We keep hearing from hospitals and schools that rooms get disinfected by hand at night, badly, and that nobody wants the job. I'd like us to build a robot that does it by itself: it drives round a floor, finds door handles and lift buttons with a camera, and treats them with UV-C light and a disinfectant mist. Plan on 20 a year.

It has to go through ordinary doors and turn round in a lift, so no more than 650 mm across and 1.7 m tall, and under 85 kg before it's filled. I want 0.75 m/s on the flat and ramps up to 10 degrees, including floors that are wet from the mist. It should run three hours on a charge at an average of 330 W, on 24 V. It needs at least 5 litres of disinfectant, pumped at 4 bar, and at least 500 microwatts per square centimetre of UV-C one metre in front of it. Our charging dock exists already: two sprung plungers 64 mm apart and 75 mm above the floor, standing 20 mm out of the dock's face and pressing with 10 N each.

It shares corridors with people, so the lamps mustn't be exposed to knocks or to the robot's own mist when they aren't working. Light and mist must cut out when someone comes near from any side, and that can't depend on software. It must stop for obstacles and at stairs, anyone must be able to stop it from whichever side they stand, and a dead robot must be easy to push out of the way. Cleaners refill it, so no tools for that.

## Design

**What the brief asks of the machine**

The mass budget is 65 kg dry. Adding up the pieces gives nearer 74 kg, so I size for 80 kg with a full tank. On 10 degrees that pulls back with 80 × 9.81 × sin 10° = 136 N, or 4.8 N m at each of two 140 mm wheels. The other hard case is a brake stop, because the column is tall and the base narrow.

**Decisions**

1. **Round base, two driven wheels on the centre line.** It turns on the spot and aims camera, lamps and spray, so the head needs no joint. The castors set the size: at 207 mm from the centre they sweep to 269 mm. With drum and bumper outside them, the base is 578 mm across. A 650 mm base would stand firmer; I preferred the room in doorways, but the weak spots below overrule that.

2. **Sprung drive wheels, unsprung castors.** At the foot of a 10 degree ramp the base bridges the corner and the wheels must drop 18 mm. Rigid wheels would hang in the air, so each drive slides 20 mm down and 12 mm up on two 12 mm hardened rods in ball bushes. Two springs give 2 × 1.4 N/mm × 53 mm = 148 N. With 36 N of the drive's own weight, each wheel presses with 184 N.

3. **A fixed omni wheel at the very front.** The brakes give 2 × 6.25 N m / 0.07 m = 179 N. With the centre of mass about 360 mm up and, with an empty tank, 17 mm ahead of the axle, that pitches the robot with 64 N m. About a wheel 232 mm ahead, weight less wheel push holds 726 N × 0.215 m − 368 N × 0.232 m = 71 N m. The front castors, which touch the floor 122 mm ahead as they trail, would hold only 31 N m. A castor has no room to swivel that far forward. Stiffer springs would grip better, but at 400 N in all the hold falls to 63 N m.

4. **Gearmotors in line with the wheels.** A 100 W motor and 25:1 planetary gearbox give 6.5 N m rated. The slope takes 5.2 N m with rolling drag. The brake holds 0.25 × 25 = 6.25 N m against 4.8. Two 6003 bearings in a milled aluminium carrier take the wheel load off the gearbox. The carrier's nose reaches into the hub, so the outer bearing sits 5 mm from the tyre's middle and carries 184 × 31 / 26 = 219 N.

5. **Lamps behind a turning shutter.** Four 55 W tubes stand before a folded, polished reflector and shine through a 166 degree window. Bare lamps would meet hands and mist. A shutter that lifts clear of the window by its own 829 mm would reach 2.07 m when open. One that turns 170 degrees inside the rear skin needs no height. Three grooved acetal rollers guide each of its two rings. A self-locking worm motor turns it through a 5:1 belt in 2.8 s. A slip hub set to 0.8 N m limits the closing edge to 0.8 × 5 / 0.1575 = 25 N. The lamps stand still, so no cable flexes there. If power fails or the stop button cuts it with the shutter open, only the open grille of the lamp guard would stand before the lamps, and against a spring the worm would lock. So a capacitor bank on the output board then closes the shutter: 0.45 F at 22 V give the motor's 0.6 A for 3.4 s and fall to 17.5 V, and 19.8 V × 3.4 s turn it as far as 24 V × 2.8 s. Straight from the rail, the empty bank would blow the board's 5 A fuse at switch-on. So it charges at 0.5 A, which takes 0.45 F × 22 V / 0.5 A = 20 s, and the shutter stays shut until then.

6. **Battery ahead, tank behind, both on the chassis plate.** The 12 kg battery lies low and holds 25.6 V × 50 Ah = 1,280 Wh. The 5.6 litre tank lifts out through a rear hatch held by two hooks and two thumb screws. A 4 bar pump feeds two nozzles under the column's rim. They use 0.24 l/min, so 5.6 litres give 23 minutes of mist.

7. **The skirt is the bumper.** It leads the shell by 7 mm on eight rubber mounts and meets a switching profile after 3 mm. That guards only a creep of 0.15 m/s (0.9 J). From full speed the laser scanner's field, 300 mm ahead, stops the robot.

8. **A wired stop circuit.** A safety relay takes in stop button, person, drop and tilt sensors, bumper and scanner field, and needs no computer. The stop button is on top of the head, in a standing adult's reach from all sides. A lever behind the hatch opens both brakes by Bowden cables, and its contacts keep the torque off meanwhile.

9. **Frame.** A 3.42 mm steel floor plate and a 6.35 mm steel chassis plate keep weight low. Four aluminium profile posts carry a 6.35 mm aluminium deck, and three 852 mm posts form the column.

**Making 20 a year**

- Plates and brackets: laser-cut, bent, tapped in jigs. In bent pieces the holes stay in flat faces.
- Shell, dish, cap and head: spun from 1.52 mm aluminium, so they are round; openings are cut afterwards.
- Skirt, drum, shutter and rear skin: laser-cut flat and rolled.
- Hangers, guides, ports, contact block and neck cover: nylon powder printing, which needs no tool for their curved shapes.
- Carriers, rings and pulley: milled. Axles, hubs, rods, rollers and sleeves: turned. Posts, neck tube and nozzle bar: sawn. Wheel springs: coiled from wire.
- Tank: rotationally moulded HDPE. Hatch: vacuum-formed ABS.
- Windows: acrylic, laser-cut and bent hot.
- Bought: gearmotors, bearings, bushes, tyres, castors, battery, lamps, ballasts, pump, sensors, relay, computer, drivers, capacitor bank.

**Cables and hoses**

The wheel cables have slack loops for the springing. The column has one 40-pole plug; the head's cables rise behind the reflector and pass the hollow neck. Suction hose is 6 mm, pressure hose 4 mm.

**Assembly and service**

1. Build both drives on the bench. Stand rods on the floor plate, slide the drives on, then tighten the rods.
2. Lower the chassis plate with its castors. Add springs and draw the wheel arches down with nuts on long studs.
3. Fit scanner, tray, pump, battery and guard. Lower drum and skirt together and set the skirt over 3 mm shims.
4. Fit service panels and the shelf of electrics, and cable the base from above.
5. Build the column on its deck and set it on the posts. Then fit ballasts, reflector, lamps, guard, shutter and rear skin.
6. Lower shell and dish over the column. Fit tank, hatch, cap, neck cover and head.

Fuses, main switch and brake release are behind the hatch.

**Check against the brief**

- 650 mm across, 1.7 m tall: met, 578 mm and 1,532 mm over the stop button.
- Under 85 kg dry: met by estimate, 65 to 74 kg; to be weighed.
- 0.75 m/s: met, 115 rpm × π × 0.14 m = 0.84 m/s on the flat. Beyond 3 degrees it is held to 0.3 m/s.
- 10 degree ramp, wet: torque met. Climbing needs a grip of 0.41, and I assume 0.45 for the siped tyres; to be tested. Backing onto such a ramp, the rear castors trail inward and the drum reaches 139 mm past the ramp's foot, where it is 139 × tan 10° = 24.5 mm high. An edge 24 mm up would graze it, so at the rear the drum ends 34 mm up, and the floor plate 256 mm behind the axle; the screw heads under it clear the ramp by nearly 2 mm. At a ramp's crest the drive wheels would have to rise 18 mm and have 12, so the robot rocks over on them; more upward travel has to be worked out.
- Three hours on 24 V: met, 1,280 / 330 = 3.9 h from a new battery of 25.6 V nominal.
- 5 litres: met, 5.6 held. Below the level switch's float, 42 mm up, lie about 1.5 of them; if the pump stops there, the float must sit lower. Pumping at 4 bar: met by the pump's rating; mist to be tested.
- 500 microwatts per square centimetre: about 600 estimated; to be tested.
- Finding door handles and lift buttons: not shown. The camera looks level from 1.46 m up; its field and the recognition have to be worked out and tested.
- Dock: met, contacts 64 mm apart, 75 mm up and 13 mm behind the skirt's face, so the plungers spring in by up to 7 mm; the brakes' 179 N hold against their 2 × 10 N.
- Lamps covered when idle: met in normal running. When the supply is cut, the capacitor bank closes the shutter by the sum above; to be tested. If something blocks it until the bank is empty, only the open grille of the lamp guard stands before the lamps until power returns or someone pushes the shutter closed. That stays open: the buyer must say whether the grille is enough.
- Cut-out for people on any side: to be tested at a small child's height. With one radar looking down ahead, someone low down at the sides of the lit area could be unseen within 0.7 to 1 m of the axis, so two more look down over these sides. Each sees 50 degrees to either hand, so the three reach 140 degrees from the front, and the window ends at 83. Straight out they see the floor from 0.126 + 1.43 / tan 78° = 0.43 m from the axis, and between two of them from about 0.6 m; closer in, something low can still be missed, so a sensor lower down has to be worked out. The cut-out is wired through the safety relay and works without the computer; the relay's own configuration is to be tested.
- Obstacles and stairs: to be tested. The scanner's stop field sees only a plane 160 mm up; what overhangs is left to camera and sonars, and what lies lower to the camera. What these miss meets the robot at up to 0.84 m/s, so wired stop fields above and below that plane must be added. The two foremost drop sensors look 305 mm ahead of the front wheel; the stop should take 210 mm dry and 225 mm wet. Reversing is held to 0.15 m/s.
- Stop by anyone, from any side: met for standing adults, missed for small children and wheelchair users, as the button is 1.5 m up. Further stop buttons, wired in series, must sit within reach of both from every side. The turning shutter leaves no room for them in the column, so their places on the base and their cables have to be worked out.
- Pushing a dead robot: possible once the lever behind the hatch is turned; the effort is to be tested.
- Refilling without tools: met, with thumb screws, a push-on cap and a quick coupling at the lance.
- Weak spots: when the tank is empty, a push of about 48 N at the head from behind lifts the rear castors, and about 34 N from the side lifts the castors on that side, so it must be pushed at the base. With an empty tank the margin in a brake stop is thin: 71 N m holds against 64 on the flat, and about 68 against 64 down a 10 degree slope. Merely standing across such a slope, about 48 N m holds against 45, so a brake stop there can lift the uphill castors; to be tested. Castors and front wheel must move out 35 mm, both steel plates, drum, skirt, shell and hatch grow with them, to 648 mm across, and ballast go low in the base. The drives must then drop further than their 20 mm at the foot of a ramp, and how much ballast 85 kg and the tyres' grip on ramps allow has to be worked out. Even at 85 kg, with the castors' side line 165 mm out, (834 − 368) N × 0.165 m / 1.48 m = 52 N at the head from the side still lifts castors, so it must still be pushed at the base; whether that will do is a question to the buyer, not yet answered.

The model that follows does not yet have this wider base, the further stop buttons, the added stop fields, the lower person sensor or the drives' longer travel, and all of these hold up its release.

design.py (build123d, millimetres) builds the pieces and their assembly, and ends with product, the parts list, where each made piece names the folder of its shop programs. Its other words: bodies: what moves as one, the first standing still; joins: how the copies of a body hold; joints: a tree, each at 0 in the pose drawn; stops: copies that meet at the end of a range; couples: gears, screws, belts and cables; rolls: how it runs on the floor; springs: their two ends; cables: drawn only; order: each copy with the way it comes from, and how far; show: about six seconds of the product at work; along: threaded on before the wire is fixed; bends: pressed aside as the other moves; carries: the load of its use; yearly: how many are made in a year; spec: the ratings, loads, sizes and flows of such a product; drives: what moves each axis; tools: tool points with their payload; unit: two parts of one bought reducer or screw. Part 1 of 4:

FILE: design.py
"""Indoor disinfection robot: sprung differential drive, four UV-C lamps behind a turning shutter, a sprayer and a camera head.

The front is -y, the robot's left is +x. A bearing is an angle from the front toward the left.
"""

import math

from build123d import *


# Stock thicknesses
FOIL, SKIN, SHEET, BRACKET, FLOOR_T, PLATE, DECK_T, TOP_T, RING_T, FOOT_T = 0.91, 1.52, 1.9, 3.04, 3.42, 4.76, 6.35, 7.94, 9.53, 12.7
CLEAR = {3: 3.4, 4: 4.5, 5: 5.5, 6: 6.6, 8: 9}  # clearance holes for screws
PITCH = {3: 0.5, 4: 0.7, 5: 0.8, 6: 1, 8: 1.25, 12: 1.75}
LEAD_IN, TIGHT, PLASTIC_TIGHT = 0.5, 0.03, 0.09  # chamfer; interference of press fits in metal and in plastics
STRETCH = 1.04  # of rubber on its seat


def polar(r, bearing):
    return (r * math.sin(math.radians(bearing)), -r * math.cos(math.radians(bearing)))


def circle_of(r, count, first=0):
    return [polar(r, first + 360 * k / count) for k in range(count)]


def pair(x, y):
    return [(x, y), (-x, y)]


def corners(x, y):
    return pair(x, -y) + pair(x, y)


def spread(centres, points):
    return [(cx + x, cy + y) for cx, cy in centres for x, y in points]


def turned(points, bearings):
    return [tuple(Vector(x, y).rotate(Axis.Z, a))[:2] for a in bearings for x, y in points]


# Outside
SKIRT_R, BASE_R, RIM_R, RIM_Z = 289, 282, 248, 470  # the skirt is the bumper, and leads the shell
EDGE_Z, SKIRT_Z, BAND_Z, SHELL_Z = 24, 40, 145, 176  # black edge, skirt, black band and shell begin here
BARREL_Z, BARREL_R, RIM_ROUND, RIM_IN = 345, 750, 4, 238  # where the shell's wall turns in, and its radii
SONAR_Z, SONAR_D = 275, 40
SLIT_Z, SLIT_H, SLIT_HALF = 214, 3, 16
COLUMN_R, SEAM_Z, SEAM_W, WINDOW_HALF = 162.5, 1226, 1, 83
SLOT_Z, SLOT_W, SLOT_H = 1284, 62, 16
NECK_R, FLARE_R, FLARE_RISE, NECK_RIM = 45, 74, 1.5, 99
HEAD_R, HEAD_Z, HEAD_ROUND = 167.5, 1425, 8
VISOR_Z, VISOR_W, VISOR_H = 1461, 240, 36
QUARTERS = (0, 90, 180, 270)

# Wheels and springing
WHEEL_D, WHEEL_W, TRACK, HUB_D, HUB_BORE, HUB_WEB = 140, 40, 420, 120, 108, 17
RIM_LIP = 2.5  # the tyre sits on a knurled seat between two lips this wide and high
AXLE_Z, RATIO = WHEEL_D / 2, 25
BUMP, DROOP = 12, 20  # the foot of a 10 degree ramp takes 18 of the droop
TREAD_DEEP, TREAD_GROOVES, GROOVE_W, SIPES, SIPE_W = 3, (12, 20, 28), 2, 24, 1  # drains the film of a sprayed floor
AXLE_D, AXLE_HEAD_D, AXLE_THREAD, SHAFT_D = 17, 22, 12, 12
BEARING_D, BEARING_W, BEARING_GAP = 35, 10, 16  # 6003
ENCODER_X, BRAKE_X, MOTOR_X, GEARBOX_X, CARRIER_X = 8, 22, 46, 98, 154  # where each begins along the axle
PILOT_L, CARRIER_T, CARRIER_L, CARRIER_H, NOSE_D, NOSE_LIP, LIP_D = 4, 34, 128, 52, 46, 2, 30
BEARING_X = [CARRIER_X + PILOT_L + BEARING_GAP + k * (BEARING_W + BEARING_GAP) for k in (0, 1)]
SEAT_L = BEARING_X[1] + BEARING_W - CARRIER_X
AXLE_X, NUT_X = CARRIER_X + PILOT_L + 1, (TRACK + WHEEL_W) / 2
AXLE_L = NUT_X + 19 - AXLE_X
WHEEL_SPACER_L = NUT_X - HUB_WEB - CARRIER_X - SEAT_L
KEY_W, KEY_L, KEY_DEEP, KEY_X = 5, 12, 3, NUT_X - HUB_WEB / 2 - 0.5  # DIN 6885 A
SHAFT_KEY_W, SHAFT_KEY_L, SHAFT_KEY_FLOOR, SHAFT_IN = 4, 13, 4, 14
GEARBOX_HOLES = corners(22, 25)
HUB_HOLES, HUB_HOLE_D = circle_of(36, 6), 22
ROD_D, ROD_X, ROD_Y, BUSH_D, BUSH_L = 12, CARRIER_X + CARRIER_T / 2, 48, 19, 28  # ball bushes KH 1228
RODS, ROD_PILOT_D, ROD_PILOT_L, ROD_STUD_L, ROD_STUD_IN = corners(ROD_X, ROD_Y), 9, 3, 60, 13
EAR_W, EAR_LOW, EAR_ROUND = 32, 18, 6  # the carrier's ears hold the bushes; they begin this far under the axle
EAR_TOP = 2 * BUSH_L - EAR_LOW
PAD_T = 4
FLOOR_TOP = AXLE_Z - EAR_LOW - DROOP - PAD_T
CHASSIS_Z = AXLE_Z + CARRIER_H / 2 + BUMP + PAD_T
CHASSIS_TOP, SPACER_L, SPACER_D = CHASSIS_Z + DECK_T, CHASSIS_Z - FLOOR_TOP, 12.7
DECK_POST_L = 265
DECK_Z = CHASSIS_TOP + DECK_POST_L
SHELF_TOP = DECK_Z - SPACER_L
SHELF_Z = SHELF_TOP - PLATE
ARCH_TOP = SHELF_Z - SPACER_L
ARCH_Z, ARCH_X, ARCH_W, ARCH_HALF, ARCH_FOOT = ARCH_TOP - BRACKET, 196, 80, 72, 104
ARCH_HOLES = corners(25, 92)
SPRING_SEAT = (24, 13, 2.5)  # washer M12
SPRING_Z = AXLE_Z + EAR_TOP + SPRING_SEAT[2]
SPRING_D, SPRING_WIRE, SPRING_COILS, SPRING_FREE, SPRING_L = 20, 2, 20, 150, ARCH_Z - SPRING_Z  # 184 N under each wheel, 134 N at the foot of a ramp
DRIVER_X, DRIVER = 208, (50, 90, 26)
CASTOR_D, CASTOR_TRAIL, CASTOR_PLATE = 75, 24, 4
CASTOR_R, CASTOR_BEARINGS, CASTOR_ROOM = 207, (45, 140, 220, 315), 132  # they swivel 6 clear of the liner
CASTORS, CASTOR_HOLES = [polar(CASTOR_R, a) for a in CASTOR_BEARINGS], corners(24, 24)
FRONT_WHEEL, FRONT_WHEEL_W, FRONT_WHEEL_ROOM = (0, -232), 30, (48, 100)  # an omni wheel has no trail and no sweep, so it stands far enough ahead to take a brake stop
FORK_PLATE, FORK_HOLES = (76, 52), corners(30, 18)

# Chassis
PLATE_R, DECK_R = 274, 256  # floor plate and chassis plate fill the liner to within 1, and hold it round; at the rear only the chassis plate does
WHEEL_SLOT, MOTOR_SLOT, MOTOR_SLOT_X = (WHEEL_W + 6, WHEEL_D), (200, 70), 119
FLOOR_SPACERS, DRIVE_WAYS, DRIVE_WAY = corners(50, 245), pair(141, 53), (12, 48)
GROMMETS, GROMMET_D = pair(203, 150), 26  # release cables, and the leads of what lies at the rear under the chassis
DROP_SENSORS, DROP_HOLES = pair(80, 246), pair(14, 0)  # the rear pair looks straight down
POST_W, POST_T, POST_CORES, POST_CORE_D, SLOT_LIP, SLOT_DEEP = 40, 20, pair(10, 0), 4.2, 1.8, 6  # 20 x 40 profile, slot 6
DECK_POST_X, DECK_POST_Y = 200, 120
DECK_POSTS, DECK_TOP = corners(DECK_POST_X, DECK_POST_Y), DECK_Z + DECK_T
SCANNER, SCANNER_HOLES = (0, -218), corners(22, 22)
BATTERY, BATTERY_AT = (260, 180, 165), (0, -88)
CUSHION, CUSHION_SQUEEZE = (180, 40, 6), 2
GUARD_H = BATTERY[2] + CUSHION[2] - CUSHION_SQUEEZE
GUARD_HALF, GUARD_FOOT, GUARD_W, GUARD_LIP = BATTERY[0] / 2 + 1.5, 153, 150, 24
GUARD_HOLES = pair(145, -8) + pair(145, 52)
TRAY, TRAY_AT, DRAIN = (262, 234, 25), (0, 120.5), (50, 74)  # its front wall keeps the battery under its guard
TRAY_TOP = CHASSIS_TOP + SKIN
TANK, TANK_AT, TANK_WALL, TANK_ROUND = (256, 150, 168), (0, 160), 3.5, 14  # 5.6 litres
GRIP_Z, GRIP_R = 120, 16  # a groove for the fingers across its back
FILLER, FILLER_D, FILLER_RISE = (-30, 165), 80, 16
LANCE, LANCE_D = (80, 125), 20
TANK_STOP, TANK_STOP_Y, TANK_STOP_HOLES = (70, 20, 40), TANK_AT[1] - TANK[1] / 2 - 1, pair(22, -13)
PUMP_AT, PUMP_HOLES = (-55, 35), corners(35, 22)
VALVE_AT, VALVE_HOLES = (72, 35), [(0, -20), (0, 20)]
WET_HOLES = spread([PUMP_AT], PUMP_HOLES) + spread([VALVE_AT], VALVE_HOLES)
STOP_HOLES = spread([(0, TANK_STOP_Y)], TANK_STOP_HOLES)

# Shelf and what stands on it: (middle, size)
SHELF_OUTLINE = [(215, 52), (215, -100), (172, -100), (172, -133), (198, -133), (198, -155), (110, -225)]
SHELF_SPACERS, SHELF_POSTS = pair(168, 26), pair(186, -144)  # on the wheel arches; on the chassis plate, outside the scanner's field
LUG, LUG_T = 6, 3  # a cased unit's screws stand this far beyond its ends, on a flange this thick
CASES = {
    "Computer": ((-45, -150), (160, 110, 34)),
    "Converter": ((95, -130), (60, 100, 28)),
    "Contactor": ((178, -45), (50, 56, 30)),
    "Lamp relay": ((103, -40), (50, 30, 30)),
    "Safety relay": ((20, -36), (70, 90, 24)),
    "Column socket": ((0, 37), (138, 26, 30)),
    "Tilt sensor": ((150, -138), (30, 40, 20)),
}
SPEAKER_AT, SPEAKER = (0, -207), (70, 30, 20)
BOARD_AT, BOARD, BOARD_T, BOARD_LIFT = (-105, -36), (160, 100), 1.6, 5
BOARD_HOLES = corners(75, 45) + [(0, -45), (0, 45)]
BOARD_SOCKETS = {"sprayer": (-52, 43), "safety": (-22, 43), "column": (38, 43), "sonar": (-52, -43), "supply": (62, -43), "computer": (-60, 0)}  # no two take the same plug
BOARD_PINS = {
    "sprayer": ("SPRAY", "PUMP", "SPRAY", "VALVE", "GND", "LEVEL"),
    "safety": ("SPRAY", "+24V", "LAMPS", "BRAKES", "GND"),
    "column": ("GND", "FANS", "LIGHT", "+24V", "MOTOR_B", "MOTOR_A", "SHUT", "OPEN"),
    "sonar": ("GND", "+5V", "BUS_A", "BUS_B"),
    "computer": ("GND", "TXD", "RXD"),
    "supply": ("GND", "VIN"),
}
SOCKET_PITCH = 2.5
RESERVE = (64, 44, 12)  # eleven capacitors in two rows, on the middle of the output board

# Service panels on the rear posts, behind the hatch: fuses and main switch on the left, the brakes' release on the right
PANEL_Y, PANEL_X, PANEL_Z, PANEL = DECK_POST_Y + POST_T / 2, 178, 288, (88, 180)
PANEL_SCREWS = [(DECK_POST_X + x, z) for (x, _), z in zip(POST_CORES, (362, 214))]
FUSES_AT, FUSES, TERMINAL_WINDOW = (163, 305), (56, 100, 28), (32, 94)
SWITCH_AT, PANEL_HOLE = (156, 222), 22.3
RELEASE, RELEASE_ARM, RELEASE_TURN, BRAKE_LEVER_TURN, BOWDEN_D = (44, 100, 20), 40, 90, 10, 4
RELEASE_SWITCH, RELEASE_SWITCH_AT = (28, 30, 8), (-3, 6)  # on the back of the release, through the panel's window

# Covers of the base, inside
LINER_R, LINER_TOP, LINER_SEAM, SKIRT_SEAM, SEAM_GAP = BASE_R - 5.5, 200, 205, 145, 0.05  # the shell stands 4 clear of the liner, the skirt 11
SILL_Z, SILL_HALF = 182, 46  # the liner is lower behind the hatch
TAIL_Z, TAIL_HALF, TAIL_Y = 34, 40, 256  # at the rear the liner ends higher and the floor plate further in, to back onto a 10 degree ramp
GUIDES, GUIDE_Z, GUIDE_W, GUIDE_T, GUIDE_LAND = range(-124, 125, 62), 180, 30, 3.5, 8  # ramps that centre the shell as it is lowered
HANGERS = [way * bearing for bearing in (27, 81, 135, 165) for way in (1, -1)]  # the skirt's; each lies on a rubber mount
MOUNT_R, MOUNT_D, MOUNT_H, MOUNT_THREAD = 264, 10, 15, 4
MOUNTS = [polar(MOUNT_R, a) for a in HANGERS]
HANGER_Z, HANGER_T, HANGER_W, HANGER_IN, HANGER_SLOT = CHASSIS_TOP + MOUNT_H, 4, 14, MOUNT_R - 7, (5, 9)  # the slot sets the switch's gap by 2 each way
HANGER_PAD, HANGER_PAD_Z, HANGER_WINDOW = (30, 18, 2.5), 121, (36, 21)
HANGER_WINDOW_Z = HANGER_PAD_Z + HANGER_PAD[1] / 2
RIBBON_Z, RIBBON, RIBBON_END, RIBBON_HOLE, RIBBON_LEAD_Z = 98, (8, 16), 245, 8, 126  # the bumper's switch: 3 of air, 0.5 to close, then 4 of overtravel
SCAN_Z, SCAN_H, SCAN_HALF, SCAN_T, SCAN_LAP = 160, 14, 64, 2, 7
LOOKOUTS, LOOK_R, LOOK_Z, LOOK_DOWN, LOOK_W = (15, -15, 45, -45), 250, 177, 30, 44  # the front drop sensors see the floor 557 from the middle
LUGS, LUG_IN, LUG_R, LUG_W, LUG_H, LUG_FOOT = range(0, 360, 72), 255, 262, 32, 24, 6
DOCK_Z, DOCK_W, DOCK_H, DOCK_IN, DOCK_OUT, DOCK_R, CONTACT_X = 75, 100, 30, 266, 273, 280, 32
DOCK_FLANGE, DOCK_ROOM = (DOCK_W + 16, DOCK_H + 14), (DOCK_W + 10, DOCK_H + 6)
CONTACT_D, CONTACT_HEAD, CONTACT_L = 20, 3, 19
DISH_SPACER, DISH_FLOOR_R, DISH_LIP_R, DISH_R, DISH_HOLE_R = 40, 222, 235, 244, HEAD_R + 2.5  # the cover lifts off over the head
DISH_Z = DECK_TOP + DISH_SPACER
DISH_TOP, DISH_SCREWS = DISH_Z + SKIN, circle_of(200, 4, 45)
GULLY, GULLY_D, COLLAR_H, LIP_H, LIP_PRESS = (-163, 116), 10, 10, 16, 0.4  # the dish's drain and its seal round the column
SONAR_IN, SONAR_BORE, SONAR_BEARINGS = BASE_R - 9, 16, (0, 90, 270)
DOOR_HALF, DOOR_TOP, DOOR_ROUND = 195, 385, 12  # the shell's opening at the rear
HATCH_HALF, HATCH_TOP, HATCH_T, HATCH_GAP = 210, 416, 2.3, 0.3  # 3 mm sheet, as it thins in forming
HATCH_SCREW_Z, HATCH_BEARINGS, HOOK_W = 402, (158, 202), 30

# Column, inside
FOOT_R, FOOT_TOP = COLUMN_R - SKIN, DECK_TOP + FOOT_T
FOOT_SCREWS, FOOT_DOWELS = circle_of(130, 6, 30), pair(100, -20)
FOOT_WINDOWS, FOOT_WINDOW_D = pair(58, -42), 56
POST_Y = 18
COLUMN_POSTS, COLUMN_POST_L = pair(92, POST_Y) + [(0, 102)], 852
TOP_Z, TOP_R = FOOT_TOP + COLUMN_POST_L, 158.9
TOP_TOP = TOP_Z + TOP_T
CABLE_WAYS, CABLE_WAY_D = pair(48, 68), 40
CLAMP_Z, CLAMP_OUT, CLAMP_D, CLAMP_T = (476, 850, 1160), 22, 17, 1.2
FAN_W, FAN_H, FAN_HOLES, LOWER_FAN, UPPER_FAN = 60, 25, corners(25, 25), (0, 10), (88, -42)
SHUTTER_R, SHUTTER_HALF, SHUTTER_TURN = 157.5, WINDOW_HALF + 4, 170
RING_R, TRACK_R, VEE = SHUTTER_R - SKIN, 122, 4
RING_SCREWS, SHUTTER_SCREWS, SKIN_SCREWS = circle_of(134, 6), (-80, -40, 0, 40, 80), (95, 130, 165, 195, 230, 265)
ROLLER_R, ROLLER_W, ROLLER_PLAY, STUD_H, STUD_D = 15, 14, 0.05, 14.5, 12
ROLLER_BEARING = (8, 22, 7)  # 608
ROLLER_BEARINGS = (0, 120, 240)
ROLLERS = [polar(TRACK_R - ROLLER_R - ROLLER_PLAY, a) for a in ROLLER_BEARINGS]
TRACK_Z = [FOOT_TOP + STUD_H + ROLLER_BEARING[2] / 2, TOP_Z - STUD_H - ROLLER_BEARING[2] / 2]
SHUTTER_Z, SHUTTER_TOP, SHUTTER_SLOT = TRACK_Z[0] - RING_T / 2, TRACK_Z[1] + 8, 6.4
STRIKER_R, STRIKER_AT, STRIKER_D, BUFFER_PAST = 140, 122, 8, 4
END_SWITCHES = [polar(STRIKER_R, STRIKER_AT + a) for a in (0, SHUTTER_TURN)]
BUFFERS = [polar(STRIKER_R, STRIKER_AT + a) for a in (-BUFFER_PAST, SHUTTER_TURN + BUFFER_PAST)]
BELT_PITCH, BELT_W, BELT_BACK, PITCH_LINE, GROOVE_D, RING_TEETH, PULLEY_TEETH = 5, 9, 1.7, 0.57, 3.3, 180, 36  # HTD 5M
RING_TIP, PULLEY_TIP = (n * BELT_PITCH / (2 * math.pi) - PITCH_LINE for n in (RING_TEETH, PULLEY_TEETH))
RING_PULLEY_IN, BELT_Z, PULLEY_AT = 127.5, SHUTTER_Z - BELT_W / 2 - 0.8, (0, -225)
WORM_HOLES, MOTOR_PLATE_HOLES, MOTOR_PLATE = spread([(9, 0)], corners(21, 14)), spread([(9, 0)], corners(42, 15)), (104, 56)
LAP_TAPE, LAP_Z, LAP_H = 0.6, SEAM_Z - 15, 50  # the tape's thickness is the strip's play in the cap
LAP_R = FOOT_R - LAP_TAPE
SEAL_Z, SEAL_L, SEAL_T, SEAL_AT = 440, 770, 4, WINDOW_HALF + 1.2
TRIM_Z, TRIM_L, TRIM_WALL, TRIM_NOSE, TRIM_GRIP = 450, 755, 1, 3, 4.5  # the shutter's soft edge; nose and bonded flag in degrees
BAFFLE_R, BAFFLE_LIFT, BAFFLE_SCREWS = 153.5, 30, pair(45, -85) + [(0, -48)]
POST_FRONT, POST_BACK = POST_Y - POST_T / 2, POST_Y + POST_T / 2
MIRROR_R, MIRROR_HALF, MIRROR_Z, MIRROR_H, FACETS = 70, 152, FOOT_TOP + BAFFLE_LIFT + SKIN, 783, (-67.5, -22.5, 22.5, 67.5)  # it stands on the lower baffle
FACET_R = MIRROR_R * math.cos(math.radians(22.5))
SLOT_X = COLUMN_POSTS[0][0] + POST_CORES[0][0]
MIRROR_SCREWS = [(x, z) for x in (SLOT_X, -SLOT_X) for z in (480, 825, 1170)]
HOLDER_Z, HOLDER_H, HOLDER_X, LAMP_L, LAMP_OUT, CLIP_Z, LEAD_Z, LEAD_D = 540, 22, 14, 535, 18, 1040, 504, 20
CAGE_SIDE, CAGE_FRONT, CAGE_CORNER, CAGE_TAB = 132, 134, 77, (38, 24)  # the lamps' guard
CAGE_Z, CAGE_ROWS, CAGE_PITCH, CAGE_BAR, CAGE_EDGE = 520, 12, 50, 4, 6
CAGE_WINDOWS = [CAGE_BAR / 2 + CAGE_PITCH * (k + 0.5) for k in range(CAGE_ROWS)]
CAGE_SCREWS = [(x, CAGE_Z + CAGE_WINDOWS[k]) for x in (SLOT_X, -SLOT_X) for k in (1, -2)]
BALLAST, BALLAST_X, BALLAST_Z, RAIL = (38, 150, 28), (-69, -27, 27, 69), 700, (224, 24)
RAIL_Z = [BALLAST_Z + way * (BALLAST[1] / 2 + LUG) for way in (-1, 1)]

# Cap, neck and head, inside
CAP_SPACER, CAP_SCREWS, CAP_ROUND, CAP_HOLE = 40, circle_of(125, 4, 45), 4, 2 * NECK_R + 2
CAP_TOP = TOP_TOP + CAP_SPACER + SKIN
CAP_VENTS, VENT_D = [polar(r, a) for r in (75, 90, 105) for a in range(140, 221, 10)], 8
PORT_R, PORT_IN, PORT_W, PORT_H, PORT_SCREWS = TOP_R - 0.5, 143, 72, 35, pair(28, -150)
PORT_EYES, PORT_EYE_D, BAR_SCREWS = pair(12, 0), 10, pair(24, 7.5)
BAR, BAR_RISE, BAR_BORE = (60, 22.225, 15.875), 2, 4.2
NECK_L, TUBE_D, TUBE_WALL, FLANGE_D, NECK_BORE, NECK_SCREWS = 176, 50.8, 3.175, 84, 45, circle_of(34, 4, 45)
NECK_Z, NECK_WALL, COVER_BOSSES = CAP_TOP - 3, 2, circle_of(86, 3, 60)
HEAD_PLATE_Z, HEAD_PLATE_R, HEAD_SPACER, HEAD_SCREWS = TOP_TOP + NECK_L, 150, 55, circle_of(132, 3, 60)
HEAD_PLATE_TOP = HEAD_PLATE_Z + PLATE
HEAD_TOP = HEAD_PLATE_TOP + HEAD_SPACER + SKIN
DIFFUSER_T, DIFFUSER_IN = 3, 94
VISOR_T, VISOR_HALF, VISOR_LAP = 2, 52, 6
LIGHT_R, LIGHT_IN, LIGHT_HOLES, LIGHT_SOCKET = 80, 46, circle_of(70, 4, 45), (0, 66)
CAMERA, CAMERA_Y, CAMERA_X, BRACKET_W, BRACKET_FOOT, BRACKET_HOLES = (124, 29, 26), -116, 47.5, 110, 28, pair(35, -97)
RADAR, RADAR_R, RADAR_BEARINGS = (24, 30, 26), 121, (40, -40)  # behind the visor, each side of the camera
NEAR, NEAR_Y, NEAR_DOWN = (44, 28, 9), -126, 50  # the radars under the head plate; each sees through the diffuser from 17 to 78 degrees below level
NEAR_WAY, NEAR_WAY_Y, NEAR_BEARINGS = (34, 46), -94, (0, 90, -90)
STOP_AT, RESET_AT, STOP_H = (0, 95), (-60, 74), 32  # on top of the head, in reach from all sides


def outline(points, plane=Plane.XZ):
    """A sketch through points (x, y), or (x, y, radius) where the corner is round."""
    with BuildSketch(plane) as sketch:
        with BuildLine():
            Polyline(*[p[:2] for p in points], close=True)
        make_face()
        for x, y, radius in (p for p in points if len(p) == 3):
            fillet(sketch.vertices().sort_by_distance((x, y, 0))[0], radius)
    return sketch.sketch


def beside(points, t):
    """The line that runs t to the left of the one through points."""
    ways = [(Vector(b[:2]) - Vector(a[:2])).normalized() for a, b in zip(points, points[1:])]
    line = []
    for p, before, after in zip(points, ways[:1] + ways, ways + ways[-1:]):
        q = Vector(p[:2]) + Vector(0, 0, 1).cross(before + after) * (t / (1 + before.dot(after)))
        line.append((q.X, q.Y, *(r - math.copysign(1, before.cross(after).Z) * t for r in p[2:])))
    return line


def wall(points, t, plane=Plane.XZ):
    """The section of a sheet of thickness t that lies to the left of the line through points."""
    return outline([*points, *beside(points, t)[::-1]], plane)


def hat(half, height, foot, t, plane=Plane.XZ):
    """The section of a bent bridge, by its inside sizes."""
    return wall([(-foot, 0), (-half, 0, 2 * t), (-half, height, t), (half, height, t), (half, 0, 2 * t), (foot, 0)], t, plane)


def sector(r, t, z0, z1, first, last):
    """The section of a rolled wall at its first bearing, and the angle that it is turned through."""
    return dict(profiles=outline([(r - t, z0), (r, z0), (r, z1), (r - t, z1)], Plane.YZ.rotated((0, 0, first + 180))), axis=Axis.Z, revolution_arc=last - first)


def radial(bearing, r, z):
    """A place on a round wall: z points outward and y upward."""
    return Rot(0, 0, bearing) * Pos(0, -r, z) * Rot(90, 0, 0)


def boss(d, z0, z1, points=((0, 0),), on=Location(), mode=Mode.ADD):
    with Locations(*[on * Pos(x, y, (z0 + z1) / 2) for x, y in points]):
        Cylinder(d / 2, abs(z1 - z0), mode=mode)


def bore(d, z0, z1, points=((0, 0),), on=Location()):
    boss(d, z0, z1, points, on, Mode.SUBTRACT)


def block(length, width, z0, z1, points=((0, 0),), on=Location(), mode=Mode.ADD):
    with Locations(*[on * Pos(x, y, (z0 + z1) / 2) for x, y in points]):
        Box(length, width, abs(z1 - z0), mode=mode)


def drilled(d, depth, *places):
    """Blind holes that end in the drill's point."""
    point = d / 2 / math.tan(math.radians(59))
    for on in places:
        bore(d, -depth, 0, on=on)
        with Locations(on * Pos(0, 0, -depth - point / 2)):
            Cone(0, d / 2, point, mode=Mode.SUBTRACT)


def tap_depth(size, depth):
    """How deep the hole under a blind thread is drilled."""
    return depth + 3 * PITCH[size]


def tapped(size, depth, *places):
    """Blind threads, each along -z of its place."""
    drilled(round(size - PITCH[size], 1), tap_depth(size, depth), *places)
    for on in places:
        bore(size, -depth, 0, on=on)


def holes(d, points):
    with Locations(*points):
        Circle(d / 2, mode=Mode.SUBTRACT)


def windows(length, width, points, radius=8):
    with Locations(*points):
        RectangleRounded(length, width, radius, mode=Mode.SUBTRACT)


def case_screws(size):
    """The two screws of a cased unit, at the ends of its longer side."""
    return pair(size[0] / 2 + LUG, 0) if size[0] > size[1] else [(0, way * (size[1] / 2 + LUG)) for way in (-1, 1)]


def facet(bearing, z):
    """A place on the lit face of the reflector."""
    return Pos(0, POST_FRONT - FOIL) * radial(bearing, FACET_R, z)


# Tapped holes of the plates by thread size
CASE_SCREWS = [p for at, size in CASES.values() for p in spread([at], case_screws(size))]
CASTOR_SCREWS = spread(CASTORS, CASTOR_HOLES) + spread([FRONT_WHEEL], FORK_HOLES)
FLOOR_TAPS = {3: spread(DROP_SENSORS, DROP_HOLES)}
CHASSIS_TAPS = {
    3: spread([SCANNER], SCANNER_HOLES),
    4: WET_HOLES + STOP_HOLES + MOUNTS,
    5: [polar(LUG_R, a) for a in LUGS] + spread([BATTERY_AT], GUARD_HOLES),
    6: CASTOR_SCREWS + spread(pair(ARCH_X, 0), ARCH_HOLES),
}
ARCH_TAPS = {3: spread([(DRIVER_X - ARCH_X, 0)], case_screws(DRIVER))}
PANEL_TAPS = {4: spread([FUSES_AT], case_screws(FUSES))}
SHELF_TAPS = {3: spread([BOARD_AT], BOARD_HOLES), 4: CASE_SCREWS + spread([SPEAKER_AT], case_screws(SPEAKER))}
DECK_TAPS = {4: DISH_SCREWS + spread([PULLEY_AT], MOTOR_PLATE_HOLES) + spread([LOWER_FAN], FAN_HOLES)}
FOOT_TAPS = {4: BAFFLE_SCREWS, 5: ROLLERS, 8: FOOT_SCREWS}
TOP_TAPS = {4: BAFFLE_SCREWS + CAP_SCREWS + BUFFERS + spread([UPPER_FAN], FAN_HOLES), 5: ROLLERS, 8: END_SWITCHES}
RAIL_TAPS = {3: [(x, 0) for x in BALLAST_X]}
FLANGE_TAPS = {5: NECK_SCREWS}
HEAD_TAPS = {3: LIGHT_HOLES + turned(spread([(0, -RADAR_R)], case_screws(RADAR)), RADAR_BEARINGS) + turned(spread([(0, NEAR_Y)], case_screws(NEAR)), NEAR_BEARINGS), 4: HEAD_SCREWS + BRACKET_HOLES}


def tap_holes(taps):
    for size, points in taps.items():
        holes(size, points)


# ---------------------------------------------------------------- chassis

def make_floor_plate():
    with BuildPart() as plate:
        with BuildSketch():
            Circle(PLATE_R)
            for bearing, middle in zip(CASTOR_BEARINGS, CASTORS):
                SlotCenterPoint(polar(PLATE_R, bearing), middle, CASTOR_ROOM, mode=Mode.SUBTRACT)
            windows(*WHEEL_SLOT, pair(TRACK / 2, 0), 3)
            windows(*MOTOR_SLOT, pair(MOTOR_SLOT_X, 0), 6)
            windows(*FRONT_WHEEL_ROOM, [FRONT_WHEEL])
            windows(120, 105, [(0, -107)], 15)
            windows(100, 110, [(0, 115)], 15)
            windows(2 * PLATE_R, 40, [(0, TAIL_Y + 20)], 3)
            holes(12, DROP_SENSORS)
            holes(CLEAR[6], FLOOR_SPACERS)
            holes(ROD_PILOT_D, RODS[:2])  # a reamed hole places the front rod; a slot sets the toe and lets the rear rod find the carrier's pitch
            with Locations(*RODS[2:]):
                SlotCenterToCenter(0.8, ROD_PILOT_D + 0.1, rotation=90, mode=Mode.SUBTRACT)
            tap_holes(FLOOR_TAPS)
        extrude(amount=FLOOR_T)
    return plate.part


def make_chassis_plate():
    with BuildPart() as plate:
        with BuildSketch():
            Circle(PLATE_R)
            windows(*WHEEL_SLOT, pair(TRACK / 2, 0), 3)
            windows(CARRIER_T + 4, EAR_W + 4, RODS, 3)
            windows(196, 130, [BATTERY_AT], 15)  # the rear is left whole, as ballast against the battery
            windows(*DRIVE_WAY, DRIVE_WAYS, 4)  # the drives' cables
            windows(DOCK_W + 8, 2 * (PLATE_R - DOCK_IN + 3), [(0, PLATE_R)], 4)  # lets the contact block pass when the liner is lifted
            windows(2 * CONTACT_X + 18, 46, [(0, PLATE_R)], 4)  # and its studs
            holes(GROMMET_D, GROMMETS)
            holes(12, [DRAIN])
            holes(GULLY_D + 6, [GULLY])
            holes(CLEAR[6], FLOOR_SPACERS + SHELF_POSTS)
            holes(CLEAR[5], spread(DECK_POSTS, POST_CORES))
            tap_holes(CHASSIS_TAPS)
        extrude(amount=DECK_T)
    return plate.part


PILLAR_THREAD = 15


def pillar(d, length):
    """A round bar with an M6 thread in each end."""
    with BuildPart() as bar:
        boss(d, 0, length)
        chamfer(bar.edges().filter_by(GeomType.CIRCLE), LEAD_IN)
        tapped(6, PILLAR_THREAD, Pos(0, 0, length), Rot(180, 0, 0))
    return bar.part


def make_spacer():
    return pillar(SPACER_D, SPACER_L)


def make_shelf_post():
    return pillar(SPACER_D, SHELF_Z - CHASSIS_TOP)


ROD_L, ROD_PILOT_SEAT = ARCH_Z - FLOOR_TOP, ROD_PILOT_D - 0.03


def make_guide_rod():
    r, pilot, c = ROD_D / 2, ROD_PILOT_SEAT / 2, LEAD_IN
    with BuildPart() as rod:
        revolve(outline([(0, -ROD_PILOT_L), (pilot - c, -ROD_PILOT_L), (pilot, c - ROD_PILOT_L), (pilot, 0), (r, 0), (r, ROD_L - c), (r - c, ROD_L), (0, ROD_L)]), Axis.Z)
        tapped(6, PILLAR_THREAD, Pos(0, 0, ROD_L), Pos(0, 0, -ROD_PILOT_L) * Rot(180, 0, 0))
    return rod.part


def make_wheel_arch():
    with BuildPart() as arch:
        extrude(hat(ARCH_HALF, ARCH_Z - CHASSIS_TOP, ARCH_FOOT, BRACKET, Plane.YZ), amount=ARCH_W / 2, both=True)
        with BuildSketch():
            with Locations(*ARCH_HOLES, *[(x - ARCH_X, way * y) for x, y in (RODS[0], SHELF_SPACERS[0]) for way in (1, -1)]):
                Circle(CLEAR[6] / 2)
            with Locations(*ARCH_TAPS[3]):
                Circle(3 / 2)
        extrude(amount=ARCH_Z, mode=Mode.SUBTRACT)
    return arch.part


def post_section():
    """20 x 40 profile with six T-slots, two screw ports and a middle void."""
    slot = [(3.1, 0), (3.1, SLOT_LIP), (5.5, SLOT_LIP), (5.5, 3.4), (2.9, SLOT_DEEP)]
    slot += [(-u, v) for u, v in slot[::-1]]
    side = [(x - u, v - POST_T / 2) for x, _ in POST_CORES[::-1] for u, v in slot]
    half = [(-POST_W / 2, -POST_T / 2), *side, (POST_W / 2, -POST_T / 2), *[(POST_W / 2 - v, -u) for u, v in slot]]
    void = [(2.7, -8.2), (2.7, -6.2), (6, -2.9), (6, 2.9), (2.7, 6.2), (2.7, 8.2)]
    return [points + [(-x, -y) for x, y in points] for points in (half, void)]


POST_THREAD = 16


def post(length):
    rim, void = post_section()
    with BuildPart() as profile:
        with BuildSketch():
            Polygon(*rim, align=None)
            Polygon(*void, align=None, mode=Mode.SUBTRACT)
            holes(POST_CORE_D, POST_CORES)
        extrude(amount=length)
        bore(5, 0, POST_THREAD, POST_CORES)
        bore(5, length - POST_THREAD, length, POST_CORES)
    return profile.part


def make_deck_post():
    return post(DECK_POST_L)


def make_deck():
    with BuildPart() as deck:
        with BuildSketch():
            Circle(DECK_R)
            holes(CABLE_WAY_D, CABLE_WAYS)
            holes(FAN_W - 4, [LOWER_FAN])
            holes(GULLY_D + 6, [GULLY])
            windows(64, 90, spread([PULLEY_AT], [(9, -20)]), 4)
            holes(11, spread(COLUMN_POSTS, POST_CORES))
            holes(CLEAR[8], FOOT_SCREWS)
            holes(6.2, FOOT_DOWELS)
            holes(CLEAR[5], spread(DECK_POSTS, POST_CORES))
            tap_holes(DECK_TAPS)
        extrude(amount=DECK_T)
    return deck.part


def make_shelf():
    with BuildPart() as shelf:
        with BuildSketch():
            Polygon(*SHELF_OUTLINE[::-1], *[(-x, y) for x, y in SHELF_OUTLINE], align=None)
            fillet(vertices(), 8)
            windows(44, 40, [(105, 10)])
            holes(CLEAR[6], SHELF_SPACERS + SHELF_POSTS)
            tap_holes(SHELF_TAPS)
        extrude(amount=PLATE)
    return shelf.part


def make_service_panel():
    with BuildPart() as panel:
        with BuildSketch():
            with Locations((PANEL_X, PANEL_Z)):
                RectangleRounded(*PANEL, 5)
            windows(*TERMINAL_WINDOW, [(FUSES_AT[0] - 3, FUSES_AT[1])], 3)
            holes(PANEL_HOLE, [SWITCH_AT])
            holes(CLEAR[4], PANEL_SCREWS)
            tap_holes(PANEL_TAPS)
        extrude(amount=BRACKET)
    return panel.part


def make_battery_guard():
    """Open at the rear, where the battery is drawn out."""
    lip_y, t = BATTERY[1] / 2 + 1.5, SHEET
    with BuildPart() as guard:
        extrude(hat(GUARD_HALF, GUARD_H, GUARD_FOOT, t), amount=GUARD_W / 2, both=True)
        extrude(wall([(-lip_y, GUARD_H - GUARD_LIP), (-lip_y, GUARD_H, t), (0, GUARD_H)], t, Plane.YZ), amount=GUARD_HALF - 20, both=True)
        bore(CLEAR[5], 0, t, GUARD_HOLES)
    return guard.part


def make_cushion():
    with BuildPart() as cushion:
        with BuildSketch():
            RectangleRounded(*CUSHION[:2], 4)
        extrude(amount=CUSHION[2])
    return cushion.part


def make_drip_tray():  # its corners are sealed with silicone after folding
    (length, width, height), t = TRAY, SKIN
    with BuildPart() as tray:
        for plane, half, across in ((Plane.XZ, length / 2, width / 2), (Plane.YZ, width / 2, length / 2)):
            extrude(wall([(-half, height), (-half, 0, 2 * t), (half, 0, 2 * t), (half, height)], t, plane), amount=across - 3 * t, both=True)
        back = [(-TRAY_AT[0], -TRAY_AT[1])]
        bore(CLEAR[4], 0, t, spread(back, WET_HOLES + STOP_HOLES))
        bore(8, 0, t, spread(back, [DRAIN]))
    return tray.part


FILLER_ON_TANK, LANCE_ON_TANK = spread([(-TANK_AT[0], -TANK_AT[1])], [FILLER, LANCE])
FILLER_H, FILLER_BORE = TANK[2] + FILLER_RISE, FILLER_D - 14


def tank_body(inset):
    """The closed tank as it leaves the mould, inset from its outside."""
    with BuildPart() as body:
        block(TANK[0] - 2 * inset, TANK[1] - 2 * inset, inset, TANK[2] - inset)
        fillet(body.edges(), TANK_ROUND - inset)
        bore(2 * (GRIP_R + inset), -TANK[0], TANK[0], on=Pos(0, TANK[1] / 2 + 2, GRIP_Z) * Rot(0, 90, 0))
        fillet(body.edges(Select.NEW), 6 - inset)
        r, roof = FILLER_D / 2 - inset, TANK[2] - inset
        neck = outline([(0, roof - 5), (r + 12, roof - 5), (r + 12, roof), (r, roof, 2 + inset), (r, FILLER_H - inset, 1.5), (0, FILLER_H - inset)])
        revolve(Pos(FILLER_ON_TANK) * neck, Axis(FILLER_ON_TANK, (0, 0, 1)))
    return body.part


def make_tank():
    """It lifts out through the hatch to be filled, emptied and rinsed."""
    with BuildPart() as tank:
        add(tank_body(0))
        add(tank_body(TANK_WALL), mode=Mode.SUBTRACT)
        bore(FILLER_BORE, FILLER_H - 10, FILLER_H, [FILLER_ON_TANK])
        bore(LANCE_D, TANK[2] - 10, TANK[2], [LANCE_ON_TANK])
    return tank.part


def make_tank_stop():
    width, foot, height = TANK_STOP
    with BuildPart() as stop:
        extrude(wall([(-foot, 0), (0, 0, 2 * SKIN), (0, height)], SKIN, Plane.YZ), amount=width / 2, both=True)
        bore(CLEAR[4], 0, SKIN, TANK_STOP_HOLES)
    return stop.part


# ---------------------------------------------------------------- wheel drive, along z

ROD_BORES = [Pos(0, y, ROD_X - CARRIER_X) * Rot(0, 90, 0) for y in (-ROD_Y, ROD_Y)]
GEARBOX_THREAD, BUSH_LEAD_IN = 10, 0.4


def carrier_outline():
    """Seen along the axle; -x is up."""
    middle, root, end = CARRIER_H / 2, CARRIER_L / 2 - EAR_W, CARRIER_L / 2
    half = [(middle, root), (EAR_LOW, root, EAR_ROUND), (EAR_LOW, end), (-EAR_TOP, end), (-EAR_TOP, root), (-middle, root, EAR_ROUND)]
    return outline(half + [(x, -y, *radius) for x, y, *radius in half[::-1]], Plane.XY)


def make_carrier():
    with BuildPart() as carrier:
        extrude(carrier_outline(), amount=CARRIER_T, dir=(0, 0, 1))
        boss(NOSE_D, CARRIER_T, SEAT_L + NOSE_LIP)
        bore(BEARING_D, 0, SEAT_L)
        chamfer(carrier.edges(Select.LAST).filter_by(GeomType.CIRCLE).sort_by(Axis.Z)[0], LEAD_IN)
        bore(LIP_D, 0, SEAT_L + NOSE_LIP)
        for place in ROD_BORES:
            bore(BUSH_D, -EAR_TOP, EAR_LOW, on=place)
        chamfer(carrier.edges().filter_by(GeomType.CIRCLE).filter_by(lambda e: abs(e.radius - BUSH_D / 2) < 0.01), BUSH_LEAD_IN)
        tapped(4, GEARBOX_THREAD, *[Pos(x, y) * Rot(180, 0, 0) for x, y in GEARBOX_HOLES])
    return carrier.part


AXLE_SEAT_D = AXLE_D + 0.01  # k5
AXLE_HEAD_L, AXLE_SEAT_END, RELIEF_D, RELIEF_W = BEARING_X[0] - AXLE_X, NUT_X - 1 - AXLE_X, 9.5, 3


def make_axle():
    head, seat, thread, c = AXLE_HEAD_D / 2, AXLE_SEAT_D / 2, AXLE_THREAD / 2, LEAD_IN
    with BuildPart() as axle:
        revolve(outline([(0, 0), (head - c, 0), (head, c), (head, AXLE_HEAD_L), (seat, AXLE_HEAD_L), (seat, AXLE_SEAT_END - c), (seat - c, AXLE_SEAT_END),
                         (RELIEF_D / 2, AXLE_SEAT_END), (RELIEF_D / 2, AXLE_SEAT_END + RELIEF_W), (thread, AXLE_SEAT_END + RELIEF_W),
                         (thread, AXLE_L - 1.2), (thread - 1.2, AXLE_L), (0, AXLE_L)]), Axis.Z)
        bore(SHAFT_D, 0, AXLE_HEAD_L)
        with Locations((0, 0, c / 2)):
            Cone(SHAFT_D / 2 + c, SHAFT_D / 2, c, mode=Mode.SUBTRACT)
        with BuildSketch(Plane.YZ.offset(SHAFT_KEY_FLOOR)):  # open keyway for the gearbox shaft
            SlotOverall(2 * SHAFT_KEY_L, SHAFT_KEY_W, rotation=90)
        extrude(amount=head, mode=Mode.SUBTRACT)
        with BuildSketch(Plane.YZ.offset(seat - KEY_DEEP)):
            with Locations((0, KEY_X - AXLE_X)):
                SlotOverall(KEY_L, KEY_W, rotation=90)
        extrude(amount=KEY_DEEP, mode=Mode.SUBTRACT)
    return axle.part


def sleeve(outside, inside, length):
    with BuildPart() as ring:
        boss(outside, 0, length)
        bore(inside, 0, length)
    return ring.part


OUTER_SLEEVE = (BEARING_D - 0.1, LIP_D, BEARING_GAP - 0.1)  # short, so that only the inner rings are clamped
INNER_SLEEVE = (AXLE_HEAD_D, AXLE_D + 0.1, BEARING_GAP)
WHEEL_SLEEVE = (AXLE_HEAD_D, AXLE_D + 0.1, WHEEL_SPACER_L)


def make_outer_sleeve():
    return sleeve(*OUTER_SLEEVE)


def make_inner_sleeve():
    return sleeve(*INNER_SLEEVE)


def make_wheel_sleeve():
    return sleeve(*WHEEL_SLEEVE)


HUB_SEAT_D, KEYWAY_TO = AXLE_D + 0.04, AXLE_D / 2 + 2.3


def make_hub():
    """The tyre is stretched over a lip into the channel, whose knurl carries the torque."""
    seat, lip, bore_r, web, c = HUB_D / 2, HUB_D / 2 + RIM_LIP, HUB_SEAT_D / 2, WHEEL_W - HUB_WEB, LEAD_IN
    rim = [(lip - 1, 0), (lip, 1), (lip, RIM_LIP), (seat, RIM_LIP), (seat, WHEEL_W - RIM_LIP), (lip, WHEEL_W - RIM_LIP), (lip, WHEEL_W)]
    with BuildPart() as hub:
        revolve(outline([(HUB_BORE / 2, 0), *rim, (bore_r, WHEEL_W), (bore_r, web + c), (bore_r + c, web), (HUB_BORE / 2, web)]), Axis.Z)
        bore(HUB_HOLE_D, web, WHEEL_W, HUB_HOLES)
        block(KEYWAY_TO, KEY_W, web, WHEEL_W, [(KEYWAY_TO / 2, 0)], mode=Mode.SUBTRACT)
    return hub.part


def make_wheel_spring():
    return sleeve(SPRING_D, SPRING_D - 2 * SPRING_WIRE, SPRING_L)


# ---------------------------------------------------------------- covers of the base

RIBBON_LEAD = radial(RIBBON_END, LINER_R, RIBBON_LEAD_Z)


def dock_window(width, height, on):
    block(width + 1, height + 1, -15, 5, on=on, mode=Mode.SUBTRACT)


def make_liner():
    """The black drum that shows as the band and as the edge under the skirt."""
    with BuildPart() as liner:
        revolve(**sector(LINER_R, SKIN, 0, LINER_TOP - EDGE_Z, LINER_SEAM + SEAM_GAP - 360, LINER_SEAM))
        z = SCAN_Z - EDGE_Z
        revolve(**sector(LINER_R + 1, SKIN + 2, z - SCAN_H / 2, z + SCAN_H / 2, -SCAN_HALF, SCAN_HALF), mode=Mode.SUBTRACT)  # the scanner's slot
        revolve(**sector(LINER_R + 1, SKIN + 2, SILL_Z - EDGE_Z, LINER_TOP, 180 - SILL_HALF, 180 + SILL_HALF), mode=Mode.SUBTRACT)
        revolve(**sector(LINER_R + 1, SKIN + 2, -1, TAIL_Z - EDGE_Z, 180 - TAIL_HALF, 180 + TAIL_HALF), mode=Mode.SUBTRACT)
        dock_window(DOCK_W, DOCK_H, radial(180, LINER_R, DOCK_Z - EDGE_Z))
        bore(RIBBON_HOLE, -3, 1, on=Pos(0, 0, -EDGE_Z) * RIBBON_LEAD)
        for bearing in HANGERS:
            block(*HANGER_WINDOW, -5, 1, on=radial(bearing, LINER_R, HANGER_WINDOW_Z - EDGE_Z), mode=Mode.SUBTRACT)
    return liner.part


def make_scanner_window():
    """Black acrylic that passes the infrared light of scanner and drop sensors."""
    with BuildPart() as window:
        revolve(**sector(LINER_R - SKIN, SCAN_T, 0, SCAN_H + 2 * SCAN_LAP, -SCAN_HALF - 2, SCAN_HALF + 2))
    return window.part


def make_skirt():
    """The bumper: it floats on rubber mounts, and a push from any side closes the switch behind it before shell or hatch is met."""
    with BuildPart() as skirt:
        revolve(**sector(SKIRT_R, SKIN, 0, BAND_Z - SKIRT_Z, SKIRT_SEAM + SEAM_GAP - 360, SKIRT_SEAM))
        dock_window(*DOCK_ROOM, radial(180, SKIRT_R, DOCK_Z - SKIRT_Z))
    return skirt.part


def make_skirt_hanger():
    """Its pad is bonded in the skirt; its tongue reaches through the liner to a rubber mount."""
    (width, height, t), r, low = HANGER_PAD, SKIRT_R - SKIN, HANGER_PAD_Z - HANGER_Z
    with BuildPart() as hanger:
        revolve(outline([(r - t, low), (r, low), (r, low + height), (r - t, low + height)]), Axis.Z)
        block(width, SKIRT_R, low, low + height, [(0, -SKIRT_R / 2)], mode=Mode.INTERSECT)
        extrude(outline([(-HANGER_IN, 0), (t - r + 3, 0), (t - r, -3), (1 - r, -3), (1 - r, HANGER_T), (-HANGER_IN, HANGER_T)], Plane.YZ), amount=HANGER_W / 2, both=True)
        with BuildSketch():
            with Locations((0, -MOUNT_R)):
                SlotOverall(*HANGER_SLOT[::-1], rotation=90)
        extrude(amount=HANGER_T, mode=Mode.SUBTRACT)
    return hanger.part


def make_shell_guide():
    """Bonded to the liner, flush with its top edge; the shell slides down its ramp."""
    r, top = LINER_R, LINER_TOP - GUIDE_Z
    with BuildPart() as guide:
        revolve(outline([(r, 0), (r + GUIDE_T, 0), (r + GUIDE_T, GUIDE_LAND), (r + 1, top), (r, top)]), Axis.Z)
        block(GUIDE_W, BASE_R, 0, top, [(0, -BASE_R / 2)], mode=Mode.INTERSECT)
    return guide.part


LOOK = radial(0, LOOK_R, LOOK_Z) * Rot(180 + LOOK_DOWN, 0, 0)  # a front drop sensor's seat; it looks along -z


def make_lookout():
    """A wedge, bonded to the liner above the scanner's plane, that aims a drop sensor down and out through the window."""
    foot = SCAN_Z + SCAN_H / 2
    with BuildPart() as wedge:
        block(LOOK_W, 44, foot, LINER_TOP, [(0, -LOOK_R - 12)])
        boss(2 * (LINER_R - SKIN), foot, LINER_TOP, mode=Mode.INTERSECT)
        block(2 * LOOK_W, 100, 0, 50, on=LOOK, mode=Mode.SUBTRACT)
        revolve(**sector(LINER_R, 9, foot, foot + SCAN_LAP + 1, -10, 10), mode=Mode.SUBTRACT)
        bore(12, -40, 0, on=LOOK)
        bore(2.3, -9.5, 0, DROP_HOLES, LOOK)
    return wedge.part


def make_liner_lug():
    with BuildPart() as lug:
        r = LINER_R - SKIN
        revolve(outline([(LUG_IN, 0), (r, 0), (r, LUG_H), (r - 4, LUG_H), (r - 4, LUG_FOOT, 3), (LUG_IN, LUG_FOOT)]), Axis.Z)
        block(LUG_W, BASE_R, 0, LUG_H, [(0, -BASE_R / 2)], mode=Mode.INTERSECT)
        bore(CLEAR[5], 0, LUG_H, [(0, -LUG_R)])
    return lug.part

def make_contact_block():
    """Behind the skirt's whole stroke; its flange is bonded to the liner. The rear sonar looks out between the contacts."""
    on = radial(0, 0, 0)
    with BuildPart() as insulator:
        block(*DOCK_FLANGE, DOCK_IN, DOCK_R, on=on)
        bore(2 * LINER_R, -DOCK_H, DOCK_H)
        block(DOCK_W, DOCK_H, DOCK_IN, DOCK_R, on=on)
        boss(2 * DOCK_R, -DOCK_H, DOCK_H, mode=Mode.INTERSECT)
        with BuildSketch(Plane.XZ.offset(DOCK_OUT)):
            SlotCenterToCenter(2 * CONTACT_X, CONTACT_D + 3)
        extrude(amount=DOCK_R - DOCK_OUT, mode=Mode.SUBTRACT)
        bore(CLEAR[6], DOCK_IN, DOCK_OUT, pair(CONTACT_X, 0), on)
        bore(SONAR_BORE, DOCK_IN, DOCK_OUT, on=on)
    return insulator.part


def make_charge_contact():
    r = CONTACT_D / 2
    with BuildPart() as contact:
        revolve(outline([(0, -CONTACT_L), (2.3, -CONTACT_L), (3, 0.7 - CONTACT_L), (3, 0), (r, 0), (r, CONTACT_HEAD - 1), (r - 1, CONTACT_HEAD), (0, CONTACT_HEAD)]), Axis.Z)
    return contact.part


SHELL_LINE = [(BASE_R, 0), (BASE_R, BARREL_Z - SHELL_Z, BARREL_R), (RIM_R, RIM_Z - SHELL_Z, RIM_ROUND), (RIM_IN, RIM_Z - SHELL_Z)]
SLIT_SAW, SLIT_DEEP = 50, 3
SLIT_PATH_R = BASE_R + SLIT_SAW / 2 - SLIT_DEEP
SLIT_SWEEP = SLIT_HALF - 2
BARREL_START = BARREL_Z - BARREL_R * math.tan(math.atan2(BASE_R - RIM_R, RIM_Z - BARREL_Z) / 2)
CLINCH_HOLE = 5.41  # self-clinching nut M4


def on_barrel(bearing, z):
    """A place on the shell's outside, square to it."""
    lean = math.asin(max(z - BARREL_START, 0) / BARREL_R)
    return radial(bearing, BASE_R - BARREL_R * (1 - math.cos(lean)), z) * Rot(-math.degrees(lean), 0, 0)


HATCH_SEATS = [on_barrel(bearing, HATCH_SCREW_Z) for bearing in HATCH_BEARINGS]


def make_shell():
    with BuildPart() as shell:
        revolve(wall(SHELL_LINE, SKIN), Axis.Z)
        for bearing in SONAR_BEARINGS:
            bore(SONAR_D, -15, 5, on=radial(bearing, BASE_R, SONAR_Z - SHELL_Z))
        with BuildSketch(Plane(radial(180, 0, 0))):  # the opening for tank and battery
            RectangleRounded(2 * DOOR_HALF, 2 * (DOOR_TOP - SHELL_Z), DOOR_ROUND)
        extrude(amount=BASE_R, mode=Mode.SUBTRACT)
        for seat in HATCH_SEATS:
            bore(CLINCH_HOLE, -3, 1, on=Pos(0, 0, -SHELL_Z) * seat)
        with BuildSketch(Plane.XY.offset(SLIT_Z - SHELL_Z - SLIT_H / 2)):  # the loudspeaker's slit
            with BuildLine():
                path = CenterArc((0, 0), SLIT_PATH_R, -90 - SLIT_SWEEP, 2 * SLIT_SWEEP)
            SlotArc(path, SLIT_SAW)
        extrude(amount=SLIT_H, mode=Mode.SUBTRACT)
    return shell.part


HATCH_LINE = beside(SHELL_LINE[:2] + [SHELL_LINE[2][:2]], -HATCH_GAP)


def make_hatch():
    """It laps the shell's opening, hangs on the liner by two hooks and is held by two thumb screws."""
    with BuildPart() as hatch:
        revolve(wall(HATCH_LINE, -HATCH_T), Axis.Z)
        block(2 * HATCH_HALF, 2 * BASE_R, 0, HATCH_TOP - SHELL_Z, [(0, BASE_R)], mode=Mode.INTERSECT)
        for seat in HATCH_SEATS:
            bore(CLEAR[5], -1, 5, on=Pos(0, 0, -SHELL_Z) * seat)
    return hatch.part


def make_hatch_hook():
    back, inner, outer = BASE_R + HATCH_GAP, LINER_R - SKIN - 0.5, LINER_R + 0.5
    with BuildPart() as hook:
        revolve(outline([(back, -5), (back, 26), (back - 3, 26), (back - 3, 5), (inner - 3, 5), (inner - 3, -6), (inner - 1.5, -6), (inner, -3), (inner, 0), (outer, 0), (outer, -3), (outer + 1.5, -5)]), Axis.Z)
        block(HOOK_W, 2 * BASE_R, -10, 30, [(0, -BASE_R)], mode=Mode.INTERSECT)
    return hook.part


def make_sonar_seat():
    """A dished ring, flush in the shell, with a flange that is bonded behind it."""
    on = radial(0, 0, SONAR_Z - SHELL_Z)
    inside, outside = (outline([(0, 0), *line, (0, line[-1][1])]) for line in (beside(SHELL_LINE, SKIN), SHELL_LINE))
    with BuildPart() as flange:
        boss(SONAR_D + 14, SONAR_IN - 2, BASE_R, on=on)
        revolve(inside, Axis.Z, mode=Mode.INTERSECT)
    with BuildPart() as seat:
        boss(SONAR_D - 0.6, SONAR_IN - 2, BASE_R, on=on)
        revolve(outside, Axis.Z, mode=Mode.INTERSECT)
        add(flange.part)
        bore(SONAR_BORE, 0, BASE_R, on=on)
        with Locations(on * Pos(0, 0, BASE_R - 2.5)):
            Cone(SONAR_BORE / 2 + 1, SONAR_D / 2 - 1, 5, mode=Mode.SUBTRACT)
    return seat.part


DISH_H = RIM_Z - SKIN - DISH_Z
DISH_LINE = [(DISH_R, DISH_H - SKIN), (DISH_LIP_R, DISH_H - SKIN, 4), (DISH_FLOOR_R, 0, 7), (DISH_HOLE_R, 0)]


def make_dish():
    with BuildPart() as dish:
        revolve(wall(DISH_LINE, -SKIN), Axis.Z)
        bore(CLEAR[4], 0, SKIN, DISH_SCREWS)
        bore(GULLY_D - 2, 0, SKIN, [GULLY])
    return dish.part


# ---------------------------------------------------------------- column

RIM_THREAD = 8
SKIN_SEATS = [radial(a, FOOT_R, FOOT_T / 2) for a in SKIN_SCREWS]
SHUTTER_SEATS = [radial(a, RING_R, RING_T / 2) for a in SHUTTER_SCREWS]


def make_column_foot():
    with BuildPart() as foot:
        with BuildSketch():
            Circle(FOOT_R)
            holes(CABLE_WAY_D, CABLE_WAYS)
            holes(FAN_W + 4, [LOWER_FAN])
            holes(FOOT_WINDOW_D, FOOT_WINDOWS)
            holes(CLEAR[5], spread(COLUMN_POSTS, POST_CORES))
            holes(6 - TIGHT, FOOT_DOWELS)
            tap_holes(FOOT_TAPS)
        extrude(amount=FOOT_T)
        tapped(4, RIM_THREAD, *SKIN_SEATS)
    return foot.part


def make_column_post():
    return post(COLUMN_POST_L)


def make_top_plate():
    with BuildPart() as top:
        with BuildSketch():
            Circle(TOP_R)
            holes(CABLE_WAY_D, CABLE_WAYS)
            holes(FAN_W - 4, [UPPER_FAN])
            holes(NECK_BORE, [(0, 0)])
            holes(CLEAR[5], spread(COLUMN_POSTS, POST_CORES) + NECK_SCREWS)
            holes(3.8, turned(PORT_SCREWS, QUARTERS))
            tap_holes(TOP_TAPS)
        extrude(amount=TOP_T)
    return top.part


def make_shutter_ring():
    with BuildPart() as ring:
        revolve(outline([(TRACK_R, VEE), (TRACK_R + VEE, 0), (RING_R, 0), (RING_R, RING_T), (TRACK_R + VEE, RING_T), (TRACK_R, RING_T - VEE)]), Axis.Z)
        bore(CLEAR[4], 0, RING_T, RING_SCREWS)
        bore(STRIKER_D - TIGHT, 0, RING_T, [polar(STRIKER_R, STRIKER_AT)])
        tapped(3, RIM_THREAD, *SHUTTER_SEATS)
    return ring.part


def grooves(tip, count):
    return circle_of(tip - GROOVE_D / 6, count)


def make_ring_pulley():
    with BuildPart() as pulley:
        with BuildSketch():
            Circle(RING_TIP)
            holes(2 * RING_PULLEY_IN, [(0, 0)])
            holes(GROOVE_D, grooves(RING_TIP, RING_TEETH))
            holes(4, RING_SCREWS)
        extrude(amount=RING_T)
    return pulley.part


ROLLER_LAND, ROLLER_LIP_D, ROLLER_SEAT_D = RING_T / 2 - VEE, 18, ROLLER_BEARING[1] - PLASTIC_TIGHT
